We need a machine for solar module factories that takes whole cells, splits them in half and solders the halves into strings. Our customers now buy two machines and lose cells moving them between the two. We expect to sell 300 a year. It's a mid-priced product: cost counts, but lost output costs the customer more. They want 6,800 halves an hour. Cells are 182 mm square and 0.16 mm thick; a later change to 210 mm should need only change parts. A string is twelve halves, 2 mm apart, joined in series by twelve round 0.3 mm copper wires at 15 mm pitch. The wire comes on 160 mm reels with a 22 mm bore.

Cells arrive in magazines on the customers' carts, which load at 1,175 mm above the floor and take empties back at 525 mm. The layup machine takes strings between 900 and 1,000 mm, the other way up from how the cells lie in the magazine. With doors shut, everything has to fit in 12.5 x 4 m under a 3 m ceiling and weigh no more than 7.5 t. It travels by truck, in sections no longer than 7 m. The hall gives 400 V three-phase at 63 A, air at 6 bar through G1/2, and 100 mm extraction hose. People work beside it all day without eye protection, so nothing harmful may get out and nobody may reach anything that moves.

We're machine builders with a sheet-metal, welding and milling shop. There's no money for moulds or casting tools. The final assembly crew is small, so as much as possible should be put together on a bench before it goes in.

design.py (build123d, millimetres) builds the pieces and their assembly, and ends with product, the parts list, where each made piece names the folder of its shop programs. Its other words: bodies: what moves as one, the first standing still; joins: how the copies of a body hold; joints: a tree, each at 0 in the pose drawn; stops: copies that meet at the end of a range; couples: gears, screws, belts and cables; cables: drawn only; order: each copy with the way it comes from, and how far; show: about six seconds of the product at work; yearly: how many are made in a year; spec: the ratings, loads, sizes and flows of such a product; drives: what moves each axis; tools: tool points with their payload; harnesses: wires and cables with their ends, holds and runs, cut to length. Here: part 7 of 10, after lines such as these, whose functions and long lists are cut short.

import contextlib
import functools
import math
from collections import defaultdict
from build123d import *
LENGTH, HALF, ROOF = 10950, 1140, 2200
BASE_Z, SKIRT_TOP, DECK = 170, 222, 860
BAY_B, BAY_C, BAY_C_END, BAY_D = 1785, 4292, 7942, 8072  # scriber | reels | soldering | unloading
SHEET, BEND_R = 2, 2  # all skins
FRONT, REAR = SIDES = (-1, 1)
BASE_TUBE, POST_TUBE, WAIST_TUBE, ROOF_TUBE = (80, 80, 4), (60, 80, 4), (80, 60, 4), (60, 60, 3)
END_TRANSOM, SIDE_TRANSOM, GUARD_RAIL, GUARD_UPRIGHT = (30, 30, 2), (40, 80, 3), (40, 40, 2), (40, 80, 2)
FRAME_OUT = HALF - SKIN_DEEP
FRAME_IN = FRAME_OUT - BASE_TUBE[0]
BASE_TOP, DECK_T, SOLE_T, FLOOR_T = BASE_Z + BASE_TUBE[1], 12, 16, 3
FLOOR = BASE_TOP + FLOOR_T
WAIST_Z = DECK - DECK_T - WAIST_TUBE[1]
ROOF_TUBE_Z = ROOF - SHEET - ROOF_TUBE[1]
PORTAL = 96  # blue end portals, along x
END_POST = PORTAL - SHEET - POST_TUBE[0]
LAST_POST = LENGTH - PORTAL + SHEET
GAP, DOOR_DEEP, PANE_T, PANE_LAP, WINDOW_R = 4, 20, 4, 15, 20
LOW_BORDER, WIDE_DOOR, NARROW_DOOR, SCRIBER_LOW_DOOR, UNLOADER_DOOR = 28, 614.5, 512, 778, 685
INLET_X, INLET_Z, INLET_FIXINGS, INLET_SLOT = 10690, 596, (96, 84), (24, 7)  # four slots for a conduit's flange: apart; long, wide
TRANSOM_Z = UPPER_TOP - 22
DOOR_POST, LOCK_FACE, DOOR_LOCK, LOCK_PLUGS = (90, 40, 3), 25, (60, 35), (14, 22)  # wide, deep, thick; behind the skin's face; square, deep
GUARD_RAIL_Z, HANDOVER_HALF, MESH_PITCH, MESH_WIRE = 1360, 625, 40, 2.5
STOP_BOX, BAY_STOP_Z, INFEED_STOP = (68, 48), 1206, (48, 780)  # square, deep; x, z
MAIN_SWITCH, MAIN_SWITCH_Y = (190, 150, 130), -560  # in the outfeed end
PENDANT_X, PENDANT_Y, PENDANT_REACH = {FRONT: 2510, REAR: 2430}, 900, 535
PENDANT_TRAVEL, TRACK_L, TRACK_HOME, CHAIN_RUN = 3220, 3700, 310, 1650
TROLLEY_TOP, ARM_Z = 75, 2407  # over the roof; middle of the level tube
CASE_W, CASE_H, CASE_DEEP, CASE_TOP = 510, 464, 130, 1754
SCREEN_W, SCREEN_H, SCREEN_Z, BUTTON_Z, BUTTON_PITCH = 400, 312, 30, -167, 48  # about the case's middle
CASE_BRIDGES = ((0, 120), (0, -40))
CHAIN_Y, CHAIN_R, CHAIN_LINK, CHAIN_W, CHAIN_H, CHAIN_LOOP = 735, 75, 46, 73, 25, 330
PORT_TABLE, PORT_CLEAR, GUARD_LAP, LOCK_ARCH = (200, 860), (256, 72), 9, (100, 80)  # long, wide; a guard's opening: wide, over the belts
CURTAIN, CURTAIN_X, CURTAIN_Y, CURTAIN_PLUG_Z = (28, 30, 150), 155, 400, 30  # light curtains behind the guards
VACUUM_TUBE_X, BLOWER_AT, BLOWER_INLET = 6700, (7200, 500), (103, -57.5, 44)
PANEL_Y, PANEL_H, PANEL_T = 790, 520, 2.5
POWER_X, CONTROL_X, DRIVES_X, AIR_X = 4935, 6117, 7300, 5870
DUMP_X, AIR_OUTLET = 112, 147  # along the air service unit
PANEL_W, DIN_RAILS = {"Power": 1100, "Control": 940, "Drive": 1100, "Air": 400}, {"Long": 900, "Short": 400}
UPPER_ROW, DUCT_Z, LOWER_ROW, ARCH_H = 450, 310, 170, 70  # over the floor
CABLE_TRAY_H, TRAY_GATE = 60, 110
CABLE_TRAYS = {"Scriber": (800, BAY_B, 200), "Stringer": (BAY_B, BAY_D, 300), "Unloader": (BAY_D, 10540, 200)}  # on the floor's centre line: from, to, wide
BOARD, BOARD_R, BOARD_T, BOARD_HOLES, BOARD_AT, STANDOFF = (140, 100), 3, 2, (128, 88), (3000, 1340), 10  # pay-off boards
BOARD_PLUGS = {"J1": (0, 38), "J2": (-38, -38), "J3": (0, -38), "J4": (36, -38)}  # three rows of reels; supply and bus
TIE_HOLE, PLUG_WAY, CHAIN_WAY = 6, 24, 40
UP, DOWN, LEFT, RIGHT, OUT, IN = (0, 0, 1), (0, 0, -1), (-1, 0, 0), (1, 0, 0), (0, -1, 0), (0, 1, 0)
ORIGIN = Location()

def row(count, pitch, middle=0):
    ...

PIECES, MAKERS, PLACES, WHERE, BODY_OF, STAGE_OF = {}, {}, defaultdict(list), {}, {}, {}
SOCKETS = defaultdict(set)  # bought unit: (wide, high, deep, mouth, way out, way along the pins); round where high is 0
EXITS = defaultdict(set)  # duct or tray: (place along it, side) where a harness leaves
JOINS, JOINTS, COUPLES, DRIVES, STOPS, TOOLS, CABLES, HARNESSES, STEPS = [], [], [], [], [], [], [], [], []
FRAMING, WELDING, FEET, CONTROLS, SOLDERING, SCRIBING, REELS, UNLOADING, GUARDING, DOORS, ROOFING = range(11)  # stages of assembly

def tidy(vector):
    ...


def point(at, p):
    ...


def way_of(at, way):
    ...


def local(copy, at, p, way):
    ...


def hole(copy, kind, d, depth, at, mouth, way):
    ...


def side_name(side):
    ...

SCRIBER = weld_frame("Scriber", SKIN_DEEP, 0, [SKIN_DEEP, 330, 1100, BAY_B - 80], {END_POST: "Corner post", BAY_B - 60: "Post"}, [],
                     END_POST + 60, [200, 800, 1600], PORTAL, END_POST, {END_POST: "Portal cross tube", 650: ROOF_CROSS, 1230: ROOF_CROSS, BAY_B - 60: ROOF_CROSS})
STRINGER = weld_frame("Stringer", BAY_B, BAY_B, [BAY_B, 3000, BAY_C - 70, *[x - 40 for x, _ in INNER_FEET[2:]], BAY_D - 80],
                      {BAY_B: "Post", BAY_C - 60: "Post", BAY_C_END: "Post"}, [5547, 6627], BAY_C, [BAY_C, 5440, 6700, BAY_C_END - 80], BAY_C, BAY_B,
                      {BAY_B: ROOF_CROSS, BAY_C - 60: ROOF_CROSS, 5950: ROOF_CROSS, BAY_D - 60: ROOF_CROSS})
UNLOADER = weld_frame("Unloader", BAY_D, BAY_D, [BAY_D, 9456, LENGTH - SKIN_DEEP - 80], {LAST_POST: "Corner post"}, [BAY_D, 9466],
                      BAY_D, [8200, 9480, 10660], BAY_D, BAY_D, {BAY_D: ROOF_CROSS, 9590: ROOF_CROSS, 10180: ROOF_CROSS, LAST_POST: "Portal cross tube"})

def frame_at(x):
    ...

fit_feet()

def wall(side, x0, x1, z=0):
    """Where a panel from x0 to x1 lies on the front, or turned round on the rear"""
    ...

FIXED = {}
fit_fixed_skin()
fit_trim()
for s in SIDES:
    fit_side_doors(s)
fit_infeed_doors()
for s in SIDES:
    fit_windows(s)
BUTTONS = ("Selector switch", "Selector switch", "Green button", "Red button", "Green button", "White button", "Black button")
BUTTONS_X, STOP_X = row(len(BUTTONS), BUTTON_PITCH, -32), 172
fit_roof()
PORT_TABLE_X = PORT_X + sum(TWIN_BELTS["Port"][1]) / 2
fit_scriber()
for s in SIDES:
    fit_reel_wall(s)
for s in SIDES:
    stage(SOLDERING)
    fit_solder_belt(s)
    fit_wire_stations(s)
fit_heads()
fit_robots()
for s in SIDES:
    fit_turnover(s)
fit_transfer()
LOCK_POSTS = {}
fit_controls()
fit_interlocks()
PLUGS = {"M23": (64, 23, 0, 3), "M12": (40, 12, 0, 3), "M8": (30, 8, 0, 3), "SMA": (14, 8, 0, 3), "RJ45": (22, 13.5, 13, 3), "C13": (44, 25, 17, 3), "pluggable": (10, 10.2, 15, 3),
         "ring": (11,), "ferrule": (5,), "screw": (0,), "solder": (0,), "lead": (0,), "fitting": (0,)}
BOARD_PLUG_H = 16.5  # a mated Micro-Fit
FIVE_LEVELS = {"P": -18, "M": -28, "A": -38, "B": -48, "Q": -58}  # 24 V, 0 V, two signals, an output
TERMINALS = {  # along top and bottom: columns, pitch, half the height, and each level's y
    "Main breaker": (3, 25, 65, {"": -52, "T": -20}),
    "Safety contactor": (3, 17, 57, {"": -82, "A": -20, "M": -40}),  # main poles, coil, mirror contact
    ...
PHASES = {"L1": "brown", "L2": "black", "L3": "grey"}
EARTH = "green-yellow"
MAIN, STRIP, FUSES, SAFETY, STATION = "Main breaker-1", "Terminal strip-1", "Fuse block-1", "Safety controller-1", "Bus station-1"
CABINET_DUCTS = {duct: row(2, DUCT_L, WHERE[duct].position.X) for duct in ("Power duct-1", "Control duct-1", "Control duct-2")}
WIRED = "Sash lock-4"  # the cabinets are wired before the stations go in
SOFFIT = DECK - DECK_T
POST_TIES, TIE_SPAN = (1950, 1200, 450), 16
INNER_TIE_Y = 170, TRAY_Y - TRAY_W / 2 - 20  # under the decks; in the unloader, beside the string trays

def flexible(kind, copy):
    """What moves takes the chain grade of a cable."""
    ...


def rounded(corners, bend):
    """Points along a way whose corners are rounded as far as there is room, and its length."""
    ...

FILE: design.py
class Harness:
    """Corners have the radius bend, and a tied bundle's middle stands lift off its piece. Runs are dressed along their points, unless the cables are stiff."""

    def __init__(self, name, bend, lift=0, after=WIRED, stiff=False):
        self.bend, self.lift, self.stiff, self.stage, self.at = bend, lift, stiff, STAGE_OF[after], {}
        self.ends, self.holds, self.runs, self.wires, self.cables = {}, {}, [], [], []
        HARNESSES.append({"name": name, "after": after, "ends": self.ends, "holds": self.holds, "runs": self.runs, "wires": self.wires, "cables": self.cables})

    def when(self, copy):
        """What comes at a later stage is plugged or tied as soon as it is in."""
        return {"after": copy} if STAGE_OF.get(copy, WELDING) > self.stage else {}

    # Ends, given in their units' coordinates

    def end(self, key, copy, by, mouth, out, along=None, **more):
        at, (stands, *socket) = WHERE[copy], PLUGS[by.split()[0]]
        along = along or (IN if out[0] else RIGHT)
        self.ends[key] = {"on": copy, "by": by, "at": point(at, mouth), "out": way_of(at, out), "row": way_of(at, along), **more}
        self.at[key] = Vector(point(at, Vector(mouth) + Vector(out) * stands))
        if socket:
            SOCKETS[copy.rpartition("-")[0]].add((*socket, mouth, out, along))
        return key

    def pins(self, key, copy, by, out, pins, bore=0, **more):
        """Single hoses, each in a bore of its own, or wires in square cages."""
        if bore:
            SOCKETS[copy.rpartition("-")[0]] |= {(bore, bore * (by == "ferrule"), 4, tidy(pin), out, IN if out[0] else RIGHT) for pin in pins.values()}
        middle = tidy(sum(map(Vector, pins.values()), Vector()) / len(pins))
        return self.end(key, copy, by, middle, out, fitted_in_place=True, pins={pin: point(WHERE[copy], p) for pin, p in pins.items()}, **more)

    def port(self, key, copy, mouth, out, size):
        """A hose in the middle of a pipe thread, whose fitting bears on the face round it."""
        seat = Vector(mouth) + Vector(IN if out[0] else RIGHT) * size / 2
        return self.end(key, copy, "fitting", tidy(seat), out, fitted_in_place=True, pins={"A": point(WHERE[copy], mouth)}, **self.when(copy))

    def terminals(self, key, copy, out, columns, levels=""):
        count, pitch, half, ys = TERMINALS[copy.rpartition("-")[0]]
        pins = {f"{column}{level}": (row(count, pitch)[column - 1], ys[level], half * out[2]) for column in columns for level in levels.split() or [""]}
        return self.pins(key, copy, "ferrule", out, pins, min(0.7 * pitch, 8))

    def board_plug(self, ref, board):
        at = WHERE[board]
        self.ends[ref], self.at[ref] = {"board": board, "ref": ref, "keyed": "labels"}, Vector(point(at, (*BOARD_PLUGS[ref], BOARD_T + BOARD_PLUG_H)))
        return [ref, point(at, (*BOARD_PLUGS[ref], BOARD_T + BOARD_PLUG_H + self.bend + 20))]

    def loose_end(self, key, by, at, **more):
        self.ends[key], self.at[key] = {"by": by, "at": at, **more}, Vector(at)
        return key

    def ahead(self, key, far=0):
        """The place of the first corner behind an end."""
        return self.at[key] + Vector(self.ends[key]["out"]) * (far or self.bend)

    # Holds

    def hold(self, at, along, **how):
        key = f"h{len(self.holds) + 1}"
        self.holds[key], self.at[key] = {**how, **self.when(how.get("tie") or how.get("by")), "at": tidy(at), "along": along}, Vector(at)
        return key

    def tie(self, copy, seat, off, along, wall=SHEET, lift=None, bed=None):
        """A tie through two holes in the face at seat, which looks the way off, and through the sheet bed under it."""
        for s in SIDES:
            mouth, way = Vector(seat) + Vector(off).cross(Vector(along)) * (s * TIE_SPAN / 2), -Vector(off)
            hole(copy, "clear", TIE_HOLE, wall, ORIGIN, mouth, way)
            if bed:
                hole(bed, "clear", TIE_HOLE, FLOOR_T, ORIGIN, mouth + way * wall, way)
        return self.hold(Vector(seat) + Vector(off) * (lift or self.lift), along, tie=copy)

    def on_floor(self, x, y, along=IN, lift=None):
        return self.tie(frame_at(x)["floor"], (x, y, FLOOR), UP, along, FLOOR_T, lift)

    def in_tray(self, x, y, lift=None):
        return self.tie(next(f"{name} cable tray-1" for name, (x0, x1, _) in CABLE_TRAYS.items() if x0 < x < x1), (x, y, FLOOR + SHEET), UP, RIGHT, lift=lift, bed=frame_at(x)["floor"])

    def on_deck(self, x, y, along=RIGHT, lift=None):
        return self.tie(frame_at(x)["deck"], (x, y, DECK), UP, along, DECK_T, lift)

    def under_deck(self, x, y, along=IN, lift=None):
        return self.tie(frame_at(x)["deck"], (x, y, SOFFIT), DOWN, along, DECK_T, lift)

    def under_bearer(self, bearer, x, y, lift=None):
        """The vacuum cross tube stays tight: it has adhesive tie bases in place of holes."""
        if bearer.startswith("Vacuum"):
            return self.hold((x, y, WAIST_Z - (lift or self.lift)), IN, by="glue", on=bearer)
        return self.tie(bearer, (x, y, WAIST_Z), DOWN, IN, WAIST_TUBE[2], lift)

    def on_post(self, post, heights, lift=None):
        """Ties on a post's inner face."""
        x, y, _ = point(WHERE[post], (POST_TUBE[0] / 2, POST_TUBE[1] / 2, 0))
        s = math.copysign(1, y)
        return [self.tie(post, (x, s * FRAME_IN, z), (0, -s, 0), UP, POST_TUBE[2], lift) for z in heights]

    # Runs

    def place(self, item):
        return self.at[item] if isinstance(item, str) else Vector(item)

    def run(self, *items, ducts=None, bend=None, **more):
        """Ends, holds and points in turn. ducts is {copy: (from, to)} along x; a run with a bend of its own is a free loop."""
        stations = [k for k, item in enumerate(items) if isinstance(item, str)]
        for a, b in zip(stations, stations[1:]):
            corners = [self.place(item) for item in items[a:b + 1]]
            (points, length), (x0, x1) = rounded(corners, bend or self.bend), sorted((corners[0].X, corners[-1].X))
            duct = next((copy for copy, (u0, u1) in (ducts or {}).items() if min(x1, u1) - max(x0, u0) > length / 2), None)
            how = {"in": duct} if duct else {} if self.stiff or bend else {"dressed": True}
            self.runs.append({"via": [items[a], math.ceil(length), *[tuple(round(v, 1) for v in p) for p in (corners[1:-1] if how else points)], items[b]], **how, **more})

    def trunk(self, y, z, *drops, ducts=None, fork=None, **more):
        """A trunk along x. Each drop leads from an end toward it, and turns in toward the first drop; fork makes the tie at an x."""
        def x_of(drop):
            return self.place(drop[-1]).X

        def tail(drop):
            k = max(k for k, item in enumerate(drop) if isinstance(item, str))
            self.run(*drop[:k + 1])
            corner = Vector(x_of(drop), y, z)
            return drop[k:] + [corner] * ((corner - self.place(drop[-1])).length > 10)
        root, (first, *between, last) = x_of(drops[0]), sorted(drops, key=x_of)
        forks = {}
        for drop in between:
            x = round(x_of(drop) + math.copysign(self.bend * (1 + self.stiff) + (20 if fork else 10), root - x_of(drop)))
            x = next((u for u in forks if abs(u - x) < 10), x)
            forks[x] = forks.get(x) or (fork(x) if fork and drop is not drops[0] else self.hold((x, y, z), RIGHT, **more))
            self.run(*tail(drop), forks[x])
        self.run(*tail(first), *[forks[x] for x in sorted(forks)], *tail(last)[::-1], ducts=ducts)

    def in_ducts(self, lane, *drops):
        """A trunk in the cabinets' wiring ducts; a drop is an end, or a list that begins with one."""
        for key in drops:
            if isinstance(key, str):
                duct = min(CABINET_DUCTS, key=lambda copy: abs(WHERE[copy].position.X - self.at[key].X))
                name, (u, _, z), _ = local(duct, ORIGIN, self.at[key], UP)
                EXITS[name].add((u, math.copysign(1, z)))
        self.trunk(lane[0] - PANEL_Y, FLOOR + DUCT_Z + lane[1], *[[drop] if isinstance(drop, str) else drop for drop in drops], ducts=CABINET_DUCTS)

    def in_trays(self, lane, *drops):
        """A trunk in the floor's trays."""
        for x, y, z in (self.place(drop[-1]) for drop in drops):
            for name, (x0, x1, _) in CABLE_TRAYS.items():
                if x0 < x < x1 and z < FLOOR + CABLE_TRAY_H:
                    EXITS[f"{name} cable tray"].add((round(x - x0, -1), math.copysign(1, y)))
        self.trunk(lane, FLOOR + SHEET + self.lift, *drops, ducts={f"{name} cable tray-1": sizes[:2] for name, sizes in CABLE_TRAYS.items()})

    # Drops to the trays

    def to_floor(self, *items, aside=0):
        """From the gear through its plate's arch, to a tie on the floor behind."""
        x, y, _ = self.place(items[-1]) + Vector(aside, 0, 0)
        s, z, u = math.copysign(1, y), FLOOR + 36, TIE_SPAN * round(x / TIE_SPAN)
        return [*items, (x, y, z), (x, s * 660, z), (u, s * 540, FLOOR + self.lift), self.on_floor(u, s * 440)]

    def deck_hole(self, x, y, d=PLUG_WAY):
        hole(frame_at(x)["deck"], "clear", d, DECK_T, ORIGIN, (round(x), round(y), DECK), DOWN)

    def inward(self, *items, lift=None):
        """From under the deck along its soffit toward the centre line."""
        x, y, _ = self.place(items[-1])
        s, z = math.copysign(1, y), SOFFIT - (lift or self.lift)
        first = min(abs(y) - 5 * self.bend, 600)
        ys = [s * first] + [s * INNER_TIE_Y[x > BAY_D]] * (first > 300)
        return [*items, (x, ys[0] + s * self.bend, z), *[self.under_deck(round(x), round(v), lift=lift) for v in ys], (x, ys[-1] - s * 1.5 * self.bend, z)]

    def from_deck(self, *items, lift=None):
        """Down through a hole in the deck under the last item."""
        x, y, _ = self.place(items[-1])
        self.deck_hole(x, y)
        return self.inward(*items, (x, y, SOFFIT - 1.6 * self.bend), lift=lift) if abs(y) > 200 else [*items, (x, y, SOFFIT - self.bend)]

    def in_chain(self, chain, bed, driver, across, fixed, loop, r, thick, bar):
        """Ties through a drag chain's fixed end and its bed, and on its driver's shelf, with the run between them."""
        at = WHERE[chain]
        back = way_of(at, LEFT)
        ends = self.tie(chain, point(at, (fixed - 45, across, bar)), UP, back, bar, bed=bed), self.tie(driver, point(at, (26, across, 2 * r + bar)), UP, back, 3)
        self.run(ends[0], *[point(at, (thick / 2 - loop, across, thick / 2 + z)) for z in (0, 2 * r)], ends[1], bend=r, chain=True)
        return ends

    # Wires and cables

    def wire(self, net, a, b, kind, amps):
        self.wires.append([net, a, b, kind, amps])

    def cable(self, kind, d, a, b, cores=None, **more):
        self.cables.append({"kind": kind, "d": d, "from": a, "to": b, **({"cores": [list(core) for core in cores]} if cores else {}), **more})

    def feeder(self, key, name, pins=("L", "N", "PE")):
        """A single-phase cable from the terminal strip."""
        _, _, column, amps = CIRCUITS[name]
        self.cable("3x1.5 cable", 7.1, "x1", key, zip((f"L {name}", "N", "PE"), (f"{column}L", f"{column}N", f"{column}PE"), pins, ("brown", "blue", EARTH), (amps, amps, 0)))

    def low_volts(self, key, name, kind, d, pins=("1", "3")):
        """A two-core cable from the fuse block."""
        channel, amps = CHANNELS[name]
        self.cable(kind, d, "xf", key, [(f"+24V {name}", f"{channel}P", pins[0], "brown", amps), ("0V", f"{channel}M", pins[1], "blue", amps)])

    def from_fuses(self, *names):
        return self.to_floor(self.terminals("xf", FUSES, DOWN, [CHANNELS[name][0] for name in names], "P M"))

    def guard(self, key, column, amps=0.25):
        """The cable of a guard lock, scanner or light curtain: supply, two safe outputs, and lock or restart."""
        nets = ("+24V guards", "0V", f"{key} OSSD1", f"{key} OSSD2", f"{key} set")
        self.cable("5x0.34 cable", 5.5, "safe", key, zip(nets, [f"{column}{level}" for level in FIVE_LEVELS], "13245", ("brown", "blue", "white", "black", "grey"), (amps, amps, 0.01, 0.01, 0.01)))

    def lock(self, copy):
        """A lock's plug and cable."""
        key = self.end(copy.replace(" lock-", "").lower(), copy, "M12 5", *(((30, 70, 50), RIGHT) if copy.startswith("Sash") else ((0, 35, 50), IN)))
        self.guard(key, GUARD_INPUTS[copy])
        return key

    def from_door_lock(self, number, side, ties, last):
        """From the socket on that side of a door lock along its post, and out of it. ties and last are measured the way that the sockets look."""
        lock, (u, y), (wide, deep, wall) = f"Door lock-{number}", LOCK_PLUGS, DOOR_POST
        at, key, flange = WHERE[lock], self.end(f"door{number}", lock, "M12 5", (side * u, y, -DOOR_LOCK[0] / 2), DOWN, keyed="labels"), side * (wide / 2 - wall)
        back = [point(at, (side * u, deep + 35, z)) for z in (-100, 60)] * (last < 0)
        holds = [self.tie(LOCK_POSTS[lock], point(at, (flange, y, -far)), way_of(at, (-side, 0, 0)), way_of(at, UP), wall, 3) for far in ties]
        return [key, self.ahead(key, 30), *back, *holds, *[point(at, (flange - side * 3, v, -last)) for v in (y, deep + 35)]]

    def lock_chain(self, name, *way):
        """The cable to the first of a row of door locks."""
        column, numbers = LOCK_CHAINS[name]
        drop = self.from_door_lock(numbers[0], *way)
        self.guard(drop[0], column, 0.25 * len(numbers))
        return drop

    def cover_switch(self, number):
        key, column = self.end(f"cover{number}", f"Cover switch-{number}", "M12 4", (0, 62, 18), IN), COVER_INPUTS[number - 1]
        nets = ("+24V guards", "0V", f"{key} OSSD1", f"{key} OSSD2")
        self.cable("4x0.34 cable", 4.7, "covers", key, zip(nets, [f"{column}{level}" for level in "PMAB"], "1324", ("brown", "blue", "white", "black"), (0.03, 0.03, 0.01, 0.01)))
        return key

    def stop_box(self, key, safe, column):
        """Both contacts of an emergency stop."""
        nets = ("+24V guards", f"{key} 1", f"{key} pulse", f"{key} 2")
        self.cable("4x0.34 cable", 4.7, safe, key, zip(nets, [f"{column}{level}" for level in "PBQA"], "1234", ("brown", "white", "blue", "black"), [0.01] * 4))
        return key

    def enable(self, key, column, pins="243", amps=0.02):
        """Two safe outputs and their return, without which a drive gives no torque and a laser no light."""
        self.cable("3x0.34 cable", 4.4, "safe", key, zip((f"{key} enable 1", f"{key} enable 2", "0V"), [f"{column}{level}" for level in "QBM"], pins, ("black", "white", "blue"), (amps, amps, 2 * amps)))
        return key

    def small_motor(self, key, column, amps, switch=False):
        """A 24 V motor with a controller of its own: supply, run and reverse from the bus station,"""
        group = max((first, name) for name, first in SUPPLY_GROUPS.items() if first <= column)[1]
        nets, (kind, d) = (f"+24V {group}", "0V", f"{key} run", f"{key} reverse", f"{key} arrived")[:4 + switch], ("5x0.34 cable", 5.5) if switch else ("4x0.5 cable", 5.6)
        self.cable(flexible(kind, self.ends[key]["on"]), d, "io", key, zip(nets, [f"{column}{level}" for level in "PMQBA"], "13425", ("brown", "blue", "black", "white", "grey"), (amps, amps, 0.01, 0.01, 0.01)))
        return key


# name: bank, pole, column of the terminal strip, amps
CIRCUITS = {"laser 1": ("switched", 7, 8, 4.8), "laser 2": ("switched", 8, 9, 4.8), "extractor": ("standing", 4, 10, 2), "laser supply": ("switched", 17, 11, 1.8),
            "robot 1": ("switched", 9, 13, 5.2), "robot 2": ("switched", 10, 14, 5.2),
            **{f"blower {phase}": ("standing", k + 1, 15 + k, 2) for k, phase in enumerate("UVW")}, **{f"drive {k}": ("switched", 10 + k, 19 + k, 4) for k in range(1, 6)}}
# name: channel of the fuse block, amps. Channels from 13 on hang on the switched supply. The motors' trip at 5 A.
CHANNELS = {"fan 1": (2, 0.8), "fan 2": (3, 0.8), "safety": (4, 6.5), "controller": (5, 0.5), "station": (6, 2.5), "computer": (7, 3.8), "drives": (8, 3), "screen 1": (9, 1.3), "screen 2": (10, 1.3),
            "heaters": (11, 0.6), "outputs": (12, 2.5), "ports": (14, 4), "lifts": (15, 4), "cell belts": (16, 4.2), "returns": (17, 4.1), "outfeed": (18, 4.2), "reels 1": (19, 3.6), "reels 2": (20, 3.6),
            "valves 1": (21, 2.5), "valves 2": (22, 2.5), "valves 3": (23, 1)}
SUPPLY_GROUPS = {"ports": 18, "lifts": 22, "cell belts": 28, "returns": 30, "outfeed": 33, "outputs": 37}  # channel: the first column of the bus station that it feeds
FUSE_FEEDS = row(2, 142)  # the fuse block's 16 mm2 terminals
# Columns of the safety controller
GUARD_INPUTS = {**{f"Guard lock-{k}": column for k, column in enumerate((2, 25, 26), 1)}, **{f"Sash lock-{k}": 14 + k for k in range(1, 5)}}
LOCK_CHAINS = {"infeed": (9, (1, 3, 2)), "front scriber": (3, (5, 4)), "front reel bay": (5, (6, 7, 8)), "rear scriber": (4, (9, 10)), "rear reel bay": (6, (11, 12, 13))}  # column, door locks in series
COVER_INPUTS = range(19, 25)  # five cover switches and the infeed's stop


def wire_mains():
    h = Harness("Mains", 100, 11.5, "Supply grommet-1", stiff=True)
    x, z = POWER_X - 430, FLOOR + 36
    entry = h.hold((INLET_X, 10 - HALF, INLET_Z), IN, by="Supply grommet-1")
    h.run(h.loose_end("supply", "open", (INLET_X, -HALF - 6, INLET_Z), out=IN), entry)
    riser = [h.loose_end("jacket", "strip", (x, -PANEL_Y, z), along=OUT), (x, -700, z), (x, -520, FLOOR + h.lift), h.on_floor(x, -440)]
    (wide, _, deep), cores = MAIN_SWITCH, {**PHASES, "N": "blue", "PE": EARTH}
    line = h.pins("line", "Main switch-1", "ferrule", LEFT, {net: (-wide / 2, deep - 20, v) for net, v in zip(cores, row(5, 14))}, 8)
    load = h.pins("load", "Main switch-1", "ferrule", IN, {net: (u, deep, 0) for net, u in zip(cores, row(5, 14))}, 8)
    h.run(entry, (INLET_X, -1030, INLET_Z), h.ahead(line, 150), line)
    h.in_trays(-82, riser, [load, (INLET_X - 40, MAIN_SWITCH_Y, INLET_Z), (INLET_X, MAIN_SWITCH_Y, FLOOR + h.lift), h.on_floor(INLET_X, -400), h.on_floor(INLET_X, -260)])
    for a, b, feed in (("supply", line, " supply"), (load, "jacket", "")):
        h.cable("5x16 cable", 22.5, a, b, [(net + feed * (net in PHASES), net, net, colour, {"N": 6, "PE": 0}.get(net, 44)) for net, colour in cores.items()])
    h.terminals("q0", MAIN, DOWN, (1, 2, 3))
    h.terminals("x1", STRIP, UP, (1,), "N PE")
    h.bend, h.stiff = 30, False
    h.run("jacket", (x, h.at["q0"].Y, z), h.ahead("q0", 80), "q0")
    h.run("jacket", (x, -PANEL_Y - 75, z), (x + 30, h.at["x1"].Y, FLOOR + 260), h.ahead("x1", 40), "x1")
    for k, (net, colour) in enumerate(PHASES.items(), 1):
        h.wire(net, f"jacket.{net}", f"q0.{k}", f"16 mm2 {colour}", 44)
    h.wire("N", "jacket.N", "x1.1N", "16 mm2 blue", 6)
    h.wire("PE", "jacket.PE", "x1.1PE", f"16 mm2 {EARTH}", 0)

    # Main breaker, both contactors in series, and the two banks
    for name, a, level, b, out, loop, amps in (("isolated", MAIN, "", "Safety contactor-1", UP, 575, 40), ("linked", "Safety contactor-1", "", "Safety contactor-2", DOWN, 355, 40),
                                               ("switched", "Safety contactor-2", "", "Switched breakers-1", UP, 575, 40), ("standing", MAIN, "T", "Standing breakers-1", UP, 570, 5)):
        h = Harness(f"Phases, {name}", 25, after="Heater controller-2")
        ends = h.terminals("from", a, out, (1, 2, 3), level), h.terminals("to", b, out, (1, 2, 3))
        h.run("from", *[(h.at[key].X, h.at[key].Y, FLOOR + loop) for key in ends], "to")
        for k, phase in enumerate(PHASES, 1):
            h.wire(f"{phase} {name}", f"from.{k}", f"to.{k}", "16 mm2 black", amps)

    h = Harness("Frame bonds", 30, 7)
    drops = [h.to_floor(h.terminals("x1", STRIP, DOWN, (1, 2, 3), "PE"))]
    for k in (1, 2, 3):
        drops.append([h.end(f"stud{k}", f"Earth stud-{2 + k}", "ring M8", (0, 0, 8), IN, UP)])
        h.wire("PE", f"x1.{k}PE", f"stud{k}.1", f"16 mm2 {EARTH}", 0)
    h.in_trays(-64, *drops)


def wire_cabinets():
    h = Harness("Branch circuits", 25)
    drops = [h.terminals("x1", STRIP, UP, [c[2] for c in CIRCUITS.values()], "L"), h.terminals("bars", STRIP, UP, range(4, 8), "N PE"),
             h.terminals("lanes", "Switched breakers-1", DOWN, range(1, 7)), h.terminals("switched", "Switched breakers-1", DOWN, range(7, 18)), h.terminals("standing", "Standing breakers-1", DOWN, range(1, 6))]
    for name, (bank, pole, column, amps) in CIRCUITS.items():
        h.wire(f"L {name}", f"{bank}.{pole}", f"x1.{column}L", "1.5 mm2 black", amps)
    for k, pole in ((1, "standing.5"), (2, "switched.16")):
        drops += [h.terminals(f"heat{k}", f"Heater controller-{k}", UP, range(1, 6)), h.terminals(f"psu{k}", f"Power supply-{k}", DOWN, (1, 2, 3))]
        for n, phase in enumerate(PHASES, 1):
            h.wire(f"{phase} lane {k}", f"lanes.{3 * k - 3 + n}", f"heat{k}.{n}", "6 mm2 black", 14)
        h.wire("N", f"bars.{3 + k}N", f"heat{k}.4", "6 mm2 blue", 6)
        h.wire("PE", f"bars.{3 + k}PE", f"heat{k}.5", f"6 mm2 {EARTH}", 0)
        h.wire(f"L supply {k}", pole, f"psu{k}.1", "1.5 mm2 black", 4.4)
        h.wire("N", f"bars.{5 + k}N", f"psu{k}.2", "1.5 mm2 blue", 4.4)
        h.wire("PE", f"bars.{5 + k}PE", f"psu{k}.3", f"1.5 mm2 {EARTH}", 0)
    h.in_ducts((-40, 10), *drops)

    h = Harness("Control supply", 20)
    loads = {"safety": (SAFETY, UP, 2), "controller": ("Controller-1", UP, 2), "station": (STATION, UP, 14), "computer": ("Vision computer-1", DOWN, 2),
             **{name: (STATION, UP, column) for name, column in SUPPLY_GROUPS.items()}}
    drops = [h.terminals("xf", FUSES, UP, [CHANNELS[name][0] for name in (*loads, "drives", "heaters")], "P M"), h.terminals("groups", STATION, UP, SUPPLY_GROUPS.values(), "P M")]

    def pair(name, a, b, size, amps):
        for net, pin_a, pin_b, colour in zip((f"+24V {name}", "0V"), a, b, ("blue", "white")):
            h.wire(net, pin_a, pin_b, f"{size} mm2 {colour}", amps)

    def poles(key, column):
        return f"{key}.{column}P", f"{key}.{column}M"
    for k, x, amps in zip((1, 2), FUSE_FEEDS, (21.5, 30.5)):
        _, _, half, levels = TERMINALS["Fuse block"]
        drops += [h.terminals(f"psu{k}", f"Power supply-{k}", DOWN, (5, 6)), h.pins(f"feed{k}", FUSES, "ferrule", UP, {f"1{level}": (x, y, half) for level, y in levels.items()}, 7)]
        pair(f"supply {k}", (f"psu{k}.5", f"psu{k}.6"), poles(f"feed{k}", 1), 16, amps)
    for name, (copy, out, column) in loads.items():
        if name not in SUPPLY_GROUPS:
            drops.append(h.terminals(name, copy, out, (column,), "P M"))
        pair(name, poles("xf", CHANNELS[name][0]), poles("groups" if name in SUPPLY_GROUPS else name, column), 1.5, CHANNELS[name][1])
    heaters = [h.terminals(f"heat{k}", f"Heater controller-{k}", UP, (9, 10)) for k in (1, 2)]
    drives = [h.terminals(f"drive{k}", f"Servo drive-{k}", UP, (1,), "P M") for k in range(1, 6)]
    for name, chain in (("heaters", [(f"{key}.9", f"{key}.10") for key in heaters]), ("drives", [poles(key, 1) for key in drives])):  # looped on in twin ferrules
        for a, b in zip([poles("xf", CHANNELS[name][0])] + chain, chain):
            pair(name, a, b, 0.75, CHANNELS[name][1])
    h.in_ducts((-18, -14), *drops, *heaters, *drives)

    h = Harness("Contactor control", 20)
    drops = [h.terminals("safe", SAFETY, UP, (12, 13), "P M A Q")]
    for k in (1, 2):
        drops.append(h.terminals(f"k{k}", f"Safety contactor-{k}", DOWN, (1, 3), "A M"))
        for net, level, pin, amps in ((f"K{k} coil", "Q", "1A", 0.5), ("0V", "M", "3A", 0.5), ("+24V guards", "P", "1M", 0.01), (f"K{k} open", "A", "3M", 0.01)):
            h.wire(net, f"safe.{11 + k}{level}", f"k{k}.{pin}", "0.75 mm2 " + ("white" if net == "0V" else "blue"), amps)
    h.in_ducts((-14, 16), *drops)

    h = Harness("Safe torque off", 25)
    drives = [h.enable(h.terminals(f"drive{k}", f"Servo drive-{k}", UP, (2,), "A B M"), 19 + k, ("2A", "2B", "2M")) for k in range(1, 6)]
    lifts = h.enable(h.terminals("lifts", STATION, UP, (24,), "A B M"), 25, ("24A", "24B", "24M"))
    h.in_ducts((-30, 0), h.terminals("safe", SAFETY, UP, range(20, 26), "M B Q"), lifts, *drives)

    h = Harness("Heater bus", 45)
    stations = [(h.terminals("plc", "Controller-1", UP, (8,), "M A B"), ("8A", "8B", "8M"))] + [(h.terminals(f"heat{k}", f"Heater controller-{k}", UP, (12, 13, 14)), ("12", "13", "14")) for k in (2, 1)]
    for (a, pins_a), (b, pins_b) in zip(stations, stations[1:]):
        h.cable("3x0.25 screened cable", 4.8, a, b, zip(("RS485 A", "RS485 B", "0V"), pins_a, pins_b, ("white", "brown", "green"), (0.05,) * 3))
    h.in_ducts((-44, -6), *[key for key, _ in stations])

    # Patch cords over the units' fronts
    ports = [("Vision computer-1", (90, -120, 0)), ("Controller-1", (-10, -77.5, 0)), (SAFETY, (90, -121.5, 0)), ("Controller-1", (-45, -77.5, 0)), ("Controller-1", (25, -77.5, 0)), (STATION, (-150, -77.5, 0)), (STATION, (150, -77.5, 0))]
    ports += [(f"Servo drive-{k}", (s * 24, -180, 54)) for k in range(1, 6) for s in SIDES]
    for k, (a, b) in enumerate(zip(ports[::2], ports[1::2]), 1):
        h = Harness(f"Patch cord {k}", 30)
        ends = [h.end(key, copy, "RJ45", mouth, OUT, keyed="labels") for key, (copy, mouth) in (("a", a), ("b", b))]
        y = min(h.at[key].Y for key in ends) - 32
        h.run("a", *[(h.at[key].X, y, h.at[key].Z) for key in ends], "b")
        h.cable("Cat6", 5.8, "a", "b")


def from_laser_supply(h, key, x, lift):
    """Between the extractor and the rear heating laser, toward the tray."""
    _, y, z = h.at[key]
    return [key, (x, y, z), h.on_floor(x, 690, lift=lift), (x, 640, FLOOR + lift), (x + 65, 480, FLOOR + lift), h.on_floor(x + 65, 260, lift=lift)]


def wire_feeders():
    h = Harness("Scriber mains", 45, 6, stiff=True)
    drops = [h.to_floor(h.terminals("x1", STRIP, DOWN, (8, 9, 10, 11), "L N PE"))]
    for k, s, x in ((1, FRONT, 1440), (2, REAR, 1370)):
        key = h.end(f"laser{k}", f"Heating laser-{k}", "C13", (220, 150 * s, 22), RIGHT)
        drops.append([key, (x, h.at[key].Y, h.at[key].Z), h.on_floor(x, s * 260, lift=3.5)])
        h.feeder(key, f"laser {k}", "123")
    key = h.end("supply", "Laser supply-1", "C13", (120, 30, 22), RIGHT)
    h.feeder(key, "laser supply", "123")
    drops.append(from_laser_supply(h, key, 1270, 3.5))
    key = h.end("extractor", "Fume extractor-1", "C13", (20, -150, 30), OUT)
    h.feeder(key, "extractor", "123")
    h.in_trays(-84, *drops, [key, h.on_floor(h.at[key].X, 260, lift=3.5)])

    h = Harness("Robot and blower mains", 45, 6, stiff=True)
    drops = [h.to_floor(h.terminals("x1", STRIP, DOWN, range(13, 18), "L N PE"))]
    for k in (1, 2):
        key = h.end(f"robot{k}", f"Robot controller-{k}", "C13", (140, -140, 30), OUT)
        drops.append([key, h.on_floor(h.at[key].X, 260, lift=3.5)])
        h.feeder(key, f"robot {k}", "123")
    key = h.end("blower", "Vacuum blower-1", "lead", (60, -78, 154), OUT)
    x, y, z = h.at[key]
    h.cable("4x1.5 cable", 8, "x1", key, [(f"L blower {phase}", f"{15 + k}L", phase, colour, 2) for k, (phase, colour) in enumerate(zip("UVW", PHASES.values()))] + [("PE", "15PE", "PE", EARTH, 0)])
    h.in_trays(136, *drops, [key, (x, y - 60, z), (x, y - 120, FLOOR + h.lift), h.on_floor(x, 240, lift=4)])

    h = Harness("Drive mains", 45, 10, stiff=True)
    x, z = DRIVES_X + PANEL_W["Drive"] / 2 + 60, FLOOR + DUCT_Z + 10
    riser = h.on_floor(x, -440)
    h.in_trays(-134, h.to_floor(h.terminals("x1", STRIP, DOWN, range(20, 25), "L N PE")), [riser])
    for k in range(1, 6):
        h.feeder(h.terminals(f"drive{k}", f"Servo drive-{k}", UP, (3,), "L N PE"), f"drive {k}", ("3L", "3N", "3PE"))
    h.in_ducts((-40, 10), [riser, (x, -600, FLOOR + h.lift), (x, -700, z)], *[f"drive{k}" for k in range(1, 6)])

    h = Harness("Scriber 24 V", 45, 6, stiff=True)
    drops = [from_laser_supply(h, h.end("supply", "Laser supply-1", "pluggable 5.08 4", (120, -25, 22), RIGHT), 1270 - TIE_SPAN, 6)]
    for k, s, x in ((1, FRONT, 1560), (2, REAR, 1620)):
        key = h.end(f"notch{k}", f"Notching laser-{k}", "pluggable 5.08 2", (145, -s * 90, 20), RIGHT)
        drops.append([key, *[h.on_floor(u, s * 595, RIGHT, 4) for u in (960, 1300)], (x, s * 595, FLOOR + 4), h.on_floor(x, s * 260, lift=4)])
        h.cable("2x2.5 cable", 7.8, "supply", key, [(f"+24V notching {k}", f"{2 * k - 1}", "1", "brown", 7.5), ("0V", f"{2 * k}", "2", "blue", 7.5)])
    h.in_trays(-50, *drops)


def wire_laser_control():
    """The controller fires each laser by its carrier's position; the safety controller enables it only while every cover of the cell is shut."""
    def lasers(h, by, offset):
        for k, s in enumerate(SIDES, 1):
            key, x = h.end(f"heating{k}", f"Heating laser-{k}", by, (220, s * (20 + offset), 22), RIGHT, keyed="labels"), 1345 + offset
            yield [key, (x, h.at[key].Y, h.at[key].Z), h.on_floor(x, s * 200, lift=3)]
            key = h.end(f"notching{k}", f"Notching laser-{k}", by, (60 + offset, -s * 107.5, 30), (0, -s, 0), keyed="labels")
            yield [key, h.on_floor(h.at[key].X, s * 300, lift=3)]

    h = Harness("Laser control", 35, 6)
    drops = list(lasers(h, "M12 8", 36))
    for column, (key, *_) in enumerate(drops, 7):
        nets = (f"{key} gate", f"{key} power", f"{key} ready", "0V")
        h.cable("4x0.25 screened cable", 5.2, "plc", key, zip(nets, [f"{column}{level}" for level in "QBAM"], "1234", ("white", "brown", "green", "yellow"), [0.02] * 4))
    h.in_trays(-66, h.to_floor(h.terminals("plc", "Controller-1", DOWN, range(7, 11), "M A B Q")), *drops)

    h = Harness("Laser interlocks", 25, 5)
    drops = list(lasers(h, "M8 4", 0))
    for column, (key, *_) in enumerate(drops, 31):
        h.enable(key, column)
    h.in_trays(44, h.to_floor(h.terminals("safe", SAFETY, DOWN, range(31, 35), "M B Q")), *drops)

    h, column = Harness("Dosing pump", 35, 3), SUPPLY_GROUPS["outputs"]
    key = h.end("pump", "Water unit-1", "M12 4", (120, 0, 30), RIGHT)
    h.cable("4x0.5 cable", 5.6, "io", key, zip(("+24V outputs", "0V", "pump run", "water low"), [f"{column}{level}" for level in "PMQA"], "1342", ("brown", "blue", "black", "white"), (0.5, 0.5, 0.01, 0.01)))
    h.in_trays(-50, h.to_floor(h.terminals("io", STATION, DOWN, (column,), "P M A Q")), [key, h.on_floor(1350, h.at[key].Y, RIGHT), (1510, h.at[key].Y, FLOOR + 3), *[h.on_floor(1510, y) for y in (-600, -220)]])


def wire_safe_stops():
    """A stop also halts both robots and lets the air off all cylinders."""
    h = Harness("Robot stops", 25, 4)
    keys = [h.enable(h.end(f"robot{k}", f"Robot controller-{k}", "M12 4", (-35, -140, 30), OUT), 34 + k) for k in (1, 2)]
    h.in_trays(58, h.to_floor(h.terminals("safe", SAFETY, DOWN, (35, 36), "M B Q")), *[[key, h.on_floor(h.at[key].X, 300, lift=2.5)] for key in keys])

    h = Harness("Dump valve", 25, 3)
    key = h.end("valve", "Air service unit-1", "M12 4", (DUMP_X, -50, -35), DOWN)
    h.cable("4x0.34 cable", 4.7, "safe", key, zip(("air on 1", "air on 2", "0V", "air off"), [f"12{level}" for level in "QBMA"], "1234", ("brown", "white", "blue", "black"), (0.08, 0.08, 0.16, 0.01)))
    h.in_trays(0, h.to_floor(h.terminals("safe", SAFETY, DOWN, (12,), "M A B Q")), h.to_floor(key))


def from_island(h, key, k, by, end, z, far, lift=None, **more):
    """A drop from a socket in an end face of a valve island."""
    h.end(key, f"Valve island-{k}", by, (end * 150, -20, z), (end, 0, 0), **more)
    x, y, z = h.ahead(key, far)
    return h.from_deck(key, (x, y, z + 15 * h.stiff)) if z > DECK else h.inward(key, (x, y, z), lift=lift)


def wire_valve_islands():
    h = Harness("Valve supply", 25, 5)
    drops = [h.from_fuses("valves 1", "valves 2", "valves 3")]
    for k in (1, 2, 3):
        drops.append(from_island(h, f"valves{k}", k, "M12 4", 1, -25, 30))
        h.low_volts(f"valves{k}", f"valves {k}", "2x0.75 cable", 5.4)
    h.in_trays(-36, *drops)

    h = Harness("Air main", 55, 8, stiff=True)
    key = h.pins("supply", "Air service unit-1", "fitting", RIGHT, {f"{k}": (AIR_OUTLET, -50, z) for k, z in enumerate(row(3, 20), 1)}, 10)
    drops = []
    for k in (1, 2, 3):
        drops.append(from_island(h, f"valves{k}", k, "fitting", 1, 25, 120))
        h.cable("PU hose 10x7", 10, key, f"valves{k}", [("air 6 bar", f"{k}", "1", "blue", 0)])
    h.lift = 11  # the three hoses as one bundle
    h.in_trays(88, h.to_floor(key, h.ahead(key, 80)), *drops)

    # The bus goes on from the last drive to the valve islands and the robots
    def last_drive(h, key):
        x, y, z = h.ahead(h.end(key, "Servo drive-5", "RJ45", (24, -180, 54), OUT, keyed="labels"), 40)
        return h.to_floor(key, (x, y, z), (x + 12, y, FLOOR + 90))

    def island(k):
        return lambda h, key: from_island(h, key, k, "M12 4", -1, *{"a": (25, 75), "b": (-25, 45)}[key], keyed="D-coded, labels")

    def robot(k):
        return lambda h, key: [h.end(key, f"Robot controller-{k}", "RJ45", ({"a": 20, "b": 60}[key], -140, 30), OUT, keyed="labels"), h.on_floor(h.at[key].X, 300)]
    stations = [last_drive, island(2), island(1), robot(2), robot(1), island(3)]
    for k, (a, b) in enumerate(zip(stations, stations[1:]), 1):
        h = Harness(f"Bus cable {k}", 30, 5)
        h.in_trays(-28, a(h, "a"), b(h, "b"))
        h.cable("Cat6", 5.8, "a", "b")


def wire_curtains(h, gather):
    """Down the outside of both trestles, and behind the lower one to the tie gather."""
    behind, low, leg = PORT_TABLE_X + PORT_TABLE[0] / 2 + 10, FLOOR + 5, PORT_TABLE[1] / 2
    for s, what, columns in ((FRONT, "sender", (1, 9)), (REAR, "receiver", (7, 8))):
        lower, upper = (h.end(f"{what}{k}", f"Curtain {what}-{k}", "M12 5", (0, -CURTAIN[1] / 2, CURTAIN_PLUG_Z), OUT) for k in (1, 2))
        y, way = h.ahead(lower, 35).Y, s * (leg + 25)
        fork = h.hold((CURTAIN_X, y, h.at[lower].Z - 50), UP)
        h.deck_hole(CURTAIN_X, way, PLUG_WAY)
        h.run(upper, h.ahead(upper, 35), (CURTAIN_X, y, h.at[upper].Z - 60), (CURTAIN_X, s * (leg + 3), DECK + 150), h.tie("Feed trestle-1", (CURTAIN_X, s * leg, DECK + 120), (0, s, 0), UP, 3, 3),
              (CURTAIN_X, s * (leg + 3), DECK + 90), (CURTAIN_X, way, DECK + 30), (CURTAIN_X, way, SOFFIT - 40), (CURTAIN_X, y, SOFFIT - 200), fork)
        h.run(lower, h.ahead(lower, 35), fork)
        h.run(fork, (CURTAIN_X, y, low), h.on_floor(behind - 60, y, RIGHT, 5), (behind, y, low), (behind, h.at[gather].Y, low), gather)
        for column, key in zip(columns, (lower, upper)):
            if what == "receiver":
                h.guard(key, column)
            else:
                h.cable("2x0.34 cable", 4, "safe", key, [("+24V guards", f"{column}P", "1", "brown", 0.1), ("0V", f"{column}M", "3", "blue", 0.1)])


UP_SCRIBER_POST, DOWN_TALL_POST = ((200,), 320), ((200, 800), 940)  # a lock's cable: its ties, and where it leaves the post


def on_transom(h, s, x):
    return h.tie(FIXED["Scriber transom", PORTAL + GAP, s], (x, s * (FRAME_OUT - SIDE_TRANSOM[0]), TRANSOM_Z + 40), (0, -s, 0), RIGHT, SIDE_TRANSOM[2], 3)


def wire_lock_links():
    """Each door lock feeds the next, and passes on its two safe outputs."""
    for name, (_, numbers) in LOCK_CHAINS.items():
        s = FRONT if name.startswith("front") else REAR
        for k, (a, b) in enumerate(zip(numbers, numbers[1:]), 1):
            h = Harness(f"{name.capitalize()} lock link {k}", 25, 3)
            if name == "infeed":
                first, second = h.from_door_lock(a, 1, *((((-180,), -250), ((-200,), -400))[k - 1])), h.from_door_lock(b, *((-1, (200,), 400), (1, (180,), 250))[k - 1])
                between = []
            elif name.endswith("scriber"):
                first, second = h.from_door_lock(a, -s, *UP_SCRIBER_POST), h.from_door_lock(b, s, *UP_SCRIBER_POST)
                between = [(*first[-1][:2], TRANSOM_Z + 40), on_transom(h, s, 912.5), (*second[-1][:2], TRANSOM_Z + 40)]
            else:
                first, second = h.from_door_lock(a, 1, *DOWN_TALL_POST), h.from_door_lock(b, -1, *DOWN_TALL_POST)
                x0, x1, y = first[-1][0], second[-1][0], s * (FRAME_IN - 50)
                between = [(x0, y, FLOOR + 3), h.on_floor((x0 + x1) / 2, y, RIGHT), (x1, y, FLOOR + 3)]
            h.run(*first, *between, *second[::-1])
            nets = ("+24V guards", "0V", f"door{b} OSSD1", f"door{b} OSSD2", f"door{numbers[0]} set")
            h.cable("5x0.34 cable", 5.5, first[0], second[0], zip(nets, "13245", "13245", ("brown", "blue", "white", "black", "grey"), (0.5, 0.5, 0.01, 0.01, 0.01)))

def wire_guards():
    def pair(h, frame, x, locks):
        """Two locks' cables go down through the deck, meet under the bearer at x, and drop into the tray."""
        x, z, bearer = x + WAIST_TUBE[0] / 2, WAIST_Z - 3, frame["bearer"][x]
        fork = h.hold((x, 60, z - 90), UP)
        for s, copy in zip(SIDES, locks):
            key = h.lock(copy)
            u, y, top = h.ahead(key, 35)
            y = s * min(abs(y), FRAME_IN - 15)
            h.deck_hole(u, y)
            h.run(key, (u, y, top), (u, y, z), (x, y, z), *[h.under_bearer(bearer, x, s * v, 3) for v in (640, 280)], (x, 60, z), fork)
        return [fork]

    h = Harness("Solder bay guards", 25, 6)
    h.in_trays(72, h.to_floor(h.terminals("safe", SAFETY, DOWN, range(15, 19), "P M A B Q")),
               pair(h, STRINGER, 5440, ("Sash lock-1", "Sash lock-4")), pair(h, STRINGER, VACUUM_TUBE_X, ("Sash lock-2", "Sash lock-3")))

    h = Harness("Unloader guards", 25, 7, "Bay scanner-2")
    drops = [h.to_floor(h.terminals("safe", SAFETY, DOWN, range(25, 31), "P M A B Q")), pair(h, UNLOADER, 8200, ("Guard lock-2", "Guard lock-3"))]
    x, low, high = LAST_POST + POST_TUBE[0] / 2, FLOOR + 3, ROOF_TUBE_Z - 33
    fork = h.in_tray(CABLE_TRAYS["Unloader"][1] - 30, 58)
    for k, s in enumerate(SIDES, 1):
        key = h.end(f"scanner{k}", f"Bay scanner-{k}", "M12 5", (-s * 50, 0, -24), (-s, 0, 0))
        y, inner, (upper, *lower) = h.at[key].Y, s * (FRAME_IN - 3), h.on_post(UNLOADER["post"][LAST_POST, s], POST_TIES, 3)
        past_rail = [(x, inner, GUARD_RAIL_Z + 160), (x - 28, inner, GUARD_RAIL_Z + 50), (x - 28, inner, GUARD_RAIL_Z - 10), (x, inner, GUARD_RAIL_Z - 120)]
        h.run(key, *[h.tie(UNLOADER["top"][s], (u, y, ROOF_TUBE_Z), DOWN, RIGHT, ROOF_TUBE[2], 3) for u in (10200, 10640)], (x - 120, inner, high), (x, inner, high),
              upper, *past_rail, *lower, (x, inner, low), (x - 100, s * 900, low), h.on_floor(x - 100, s * 500, lift=3), (x - 100, 58, low), fork)
        h.guard(key, 26 + k)
        key = h.stop_box(h.end(f"stop{k}", f"Stop box-{k}", "M12 4", (0, -30, -STOP_BOX[0] / 2), DOWN, after=f"Stop box-{k}"), "safe", 28 + k)
        drops.append(h.from_deck(key, h.ahead(key, 60), (h.at[key].X + 20 * k, s * (FRAME_IN - 24), DECK + 60), lift=3))
    h.in_trays(58, *drops, [fork])

    h = Harness("Scriber guards and towers", 25, 7)
    drops = [h.to_floor(h.terminals("io", STATION, DOWN, range(38, 44), "M B Q")), h.to_floor(h.terminals("safe", SAFETY, DOWN, range(1, 10), "P M A B Q")),
             h.to_floor(h.terminals("covers", SAFETY, DOWN, COVER_INPUTS, "P M A B Q"))]
    x = BAY_B - POST_TUBE[0] / 2
    for k, s in enumerate(SIDES, 1):
        y, (upper, *lower) = s * (FRAME_IN - 6), h.on_post(SCRIBER["post"][BAY_B - POST_TUBE[0], s], POST_TIES, 6)
        fork, tower = h.hold((x, y, 1500), UP), h.end(f"tower{k}", f"Tower body-{k}", "M12 5", (0, 0, 0), DOWN)
        u, v, _ = h.at[tower]
        z, rail = ROOF_TUBE_Z - 25, s * (FRAME_IN + 30)
        overhead = [h.tie(SCRIBER["top"][s], (w, rail, ROOF_TUBE_Z), DOWN, RIGHT, ROOF_TUBE[2], 4) for w in (600, 1040, 1480)]
        h.run(tower, (u, v, z), (u + 120, rail, z), *overhead, (x - 120, y, z), (x, y, z), upper, fork)
        flap, door, foot = h.cover_switch(2 * k), h.cover_switch(2 * k + 1), h.on_floor(x - 70, s * 540)
        h.run(flap, h.ahead(flap, 35), (x, h.ahead(flap, 35).Y, h.at[flap].Z), (x, y, TRANSOM_Z - 60), fork)
        v, low = h.ahead(door, 35).Y, FLOOR + 4
        along = h.on_floor(880 if s == FRONT else 1250, v, RIGHT, 4)
        h.run(door, h.ahead(door, 35), along, (x - 70, v, low), foot)
        if s == FRONT:  # the infeed flap
            flap = h.cover_switch(1)
            h.run(flap, h.ahead(flap, 60), (400, rail, ROOF_TUBE_Z - 8), overhead[0])
        else:
            stop = h.stop_box(h.end("stop3", "Stop box-3", "screw", (22, 0, 0), IN, **h.when("Stop box-3")), "covers", COVER_INPUTS[-1])
            hole("Rear infeed leg-1", "clear", 18, SHEET, WHERE["Stop box-3"], (22, 0, 0), IN)
            tie, = h.on_post(SCRIBER["post"][END_POST, s], POST_TIES[-1:], 3)
            w = h.at[tie].X
            h.run(stop, h.ahead(stop, 150), (w, y, 600), tie, (w, y, 380), (w, v, low), h.on_floor(760, v, RIGHT, 3), along)
        drop = h.lock_chain(f"{side_name(s)} scriber", s, *UP_SCRIBER_POST)
        h.run(*drop, (*drop[-1][:2], TRANSOM_Z + 40), on_transom(h, s, 1550),
              (x - 90, y - s * 12, TRANSOM_Z + 40), (x, y - s * 12, TRANSOM_Z), fork)
        h.deck_hole(x, y - s * 30)
        u = x - 70 - 15 * k
        drops.append([fork, lower[0], (x, y - s * 30, DECK + 80), (x, y - s * 30, DECK - 80), lower[1], (x, y, FLOOR + 7), (x - 70, s * 900, FLOOR + 7), foot, h.on_floor(u, s * 250)])
        first = 35 + 3 * k
        h.cable("5x0.34 cable", 5.5, "io", tower, [("0V", f"{first}M", "3", "blue", 0.2)] + [(f"tower {k} {what}", pin, plug, colour, 0.05) for what, pin, plug, colour in
                (("amber", f"{first}Q", "1", "brown"), ("green", f"{first + 1}Q", "4", "black"), ("red", f"{first + 2}Q", "2", "white"), ("buzzer", f"{first + 2}B", "5", "grey"))])
        drop = h.lock_chain(f"{side_name(s)} reel bay", -1, *DOWN_TALL_POST)
        u = drop[-1][0]
        drops.append([*drop, (u, s * 960, FLOOR + 3), *[h.on_floor(u, s * v, lift=3) for v in (760, 330)]])
    drops.append(from_island(h, "exhaust", 3, "M8 4", -1, 0, 110, 3, keyed="labels"))
    h.enable("exhaust", 1, amps=0.08)
    gather = h.on_floor(480, 95, RIGHT)
    wire_curtains(h, gather)
    drop = h.lock_chain("infeed", -1, (200, 650), 770)
    v = drop[-1][1]
    h.run(*drop, (180, v, FLOOR + 3), h.on_floor(260, v, RIGHT, 3), (345, v, FLOOR + 3), (345, h.at[gather].Y + 15, FLOOR + 3), gather)
    h.in_trays(72, *drops, [h.lock("Guard lock-1"), (150, 0, FLOOR + 45), (280, 95, FLOOR + h.lift), gather, h.in_tray(830, 72)])


def wire_pendant(k, s):
    h, case, arm, roof = Harness(f"{side_name(s).capitalize()} pendant", 40, 6, stiff=True), f"Pendant case-{k}", f"Support arm-{k}", STRINGER["roof"][BAY_C - POST_TUBE[0]]

    def inside(x, y, z):
        return point(WHERE[case], (x, y, z))

    # Cabinets, post, roof and chain
    fixed, moving = h.in_chain(f"Pendant chain-{k}", "Reel bay roof-1", f"{side_name(s).capitalize()} chain driver-1", 0, CHAIN_RUN, CHAIN_LOOP, CHAIN_R, CHAIN_H, 4)
    (u, y, _), x, inner, z = WHERE[f"Roof grommet-{k}"].position, BAY_C - POST_TUBE[0] / 2, s * (FRAME_IN - h.lift), ROOF_TUBE_Z - h.lift
    riser = [fixed, (u, y, ROOF + 32), (u, y, z - 20), (x, y, z - 4), h.tie(roof, (x, s * 810, ROOF_TUBE_Z), DOWN, IN, ROOF_TUBE[2]), (x, inner, z),
             *h.on_post(STRINGER["post"][BAY_C - POST_TUBE[0], s], range(1790, 400, -440)), (x, inner, FLOOR + h.lift), (x - 130, s * 900, FLOOR + h.lift), *[h.on_floor(x - 130, s * v) for v in (700, 250)]]
    first, stop = 5 + 4 * k, 7 + 3 * k
    video = h.end("video", "Vision computer-1", "RJ45", (-20 + 25 * k, -112, -26), OUT, keyed="labels")
    h.in_trays(s * 104, riser, h.from_fuses(f"screen {k}"), h.to_floor(video, h.ahead(video)), h.to_floor(h.terminals("io", STATION, DOWN, range(first, first + 4), "P A B")),
               h.to_floor(h.terminals("safe", SAFETY, DOWN, (stop, stop + 1), "Q A")))

    # Through the arm into the case
    x, bore = PENDANT_X[s], ARM_Z - 16
    entry, elbow = h.tie(arm, (x, s * (PENDANT_Y - 50), bore), UP, IN, 3), h.tie(arm, (x, s * (PENDANT_Y + PENDANT_REACH - 110), bore), UP, IN, 19)
    upper, lower = [h.hold(inside(u, CASE_DEEP / 2 - 10 - h.lift, z), UP, tie=case) for u, z in CASE_BRIDGES]
    h.run(moving, (x - 70, y - s * 10, bore - 25), (x, y - s * 25, bore), entry, bend=85)
    h.run(entry, elbow)
    h.run(elbow, (x, s * (PENDANT_Y + PENDANT_REACH - 4), bore + 8), inside(0, 6, CASE_H / 2 - 20), inside(0, CASE_DEEP / 2 - 16, 145), upper, bend=45)
    h.run(upper, lower)

    # Screen, buttons and stop
    screen = f"Touch screen-{k}"
    for key in (h.end("screen", screen, "pluggable 5.08 2", (-70, 50, -120), IN), h.end("picture", screen, "RJ45", (90, 50, -120), IN)):
        h.run(lower, inside(0, 46, SCREEN_Z - 120), h.ahead(key), key)
    h.low_volts("screen", f"screen {k}", "2x0.75 chain cable", 5.4, "12")
    h.cable("Cat6 chain cable", 5.8, video, "picture")
    contacts = {"11": (-5, 45, -4), "12": (-5, 45, 4), "21": (5, 45, -4), "22": (5, 45, 4)}
    key = h.pins("stop", f"Stop button-{k}", "ferrule", IN, contacts, 3)
    h.run(lower, inside(10, 46, -125), inside(STOP_X, 30, -125), h.ahead(key), key)
    h.cable("4x0.34 chain cable", 4.8, "safe", key, zip([f"stop {k} {pin}" for pin in contacts], [f"{column}{level}" for column in (stop, stop + 1) for level in "QA"], contacts, ("brown", "white", "blue", "black"), [0.01] * 4))
    h.run(lower, h.loose_end("jacket", "strip", inside(-8, 46, -100), along=DOWN, body=BODY_OF[case]))
    h.bend, h.stiff, drops, common, cores = 8, False, [["jacket"]], "jacket.P", [("+24V station", f"{first}P", "P", "brown", 0.1)]
    buttons = [copy for copy in WHERE if BODY_OF[copy] == BODY_OF[case] and copy.startswith(BUTTONS)]
    for n, (copy, colour) in enumerate(zip(buttons, ("white", "green", "yellow", "grey", "pink", "blue", "red"))):
        key, net = h.pins(f"button{n + 1}", copy, "ferrule", IN, {"1": (-4, 45, 0), "2": (4, 45, 0)}, 3), f"pendant {k} button {n + 1}"
        drops.append([key, h.ahead(key, 30)])
        cores.append((net, f"{first + n // 2}{'AB'[n % 2]}", f"{n + 1}", colour, 0.01))
        h.wire(net, f"jacket.{n + 1}", f"{key}.2", f"AWG26 {colour}", 0.01)
        h.wire("+24V station", common, common := f"{key}.1", "AWG26 brown", 0.1)
    h.cable("8x0.14 chain cable", 5.4, "io", "jacket", cores)
    h.trunk(*inside(0, 46, -140)[1:], *drops, body=BODY_OF[case])


def wire_fans():
    h = Harness("Cabinet fans", 25, 4)
    drops = [h.from_fuses("fan 1", "fan 2")]
    for k in (1, 2):
        key = h.end(f"fan{k}", f"Cabinet fan-{k}", "lead", (-60, -45, 44), LEFT)
        hinge = WHERE[f"Cabinet fan-{k}"].position.X - WIDE_DOOR / 2
        bearer = min(STRINGER["bearer"], key=lambda u: abs(u - hinge))
        x = bearer + WAIST_TUBE[0] / 2
        ties = [h.under_bearer(STRINGER["bearer"][bearer], x, y) for y in (-920, -560, -200)]
        h.run(key, h.ahead(key, 90) + Vector(0, 0, -40), (x + 20, -1090, 500), (x, -1090, WAIST_Z - 10), ties[0], bend=60, cover="spiral")  # a loop for the door's swing
        drops.append([*ties, (x, -150, WAIST_Z - h.lift)])
        h.low_volts(key, f"fan {k}", "2x0.5 cable", 5, "12")
    h.in_trays(-100, *drops)
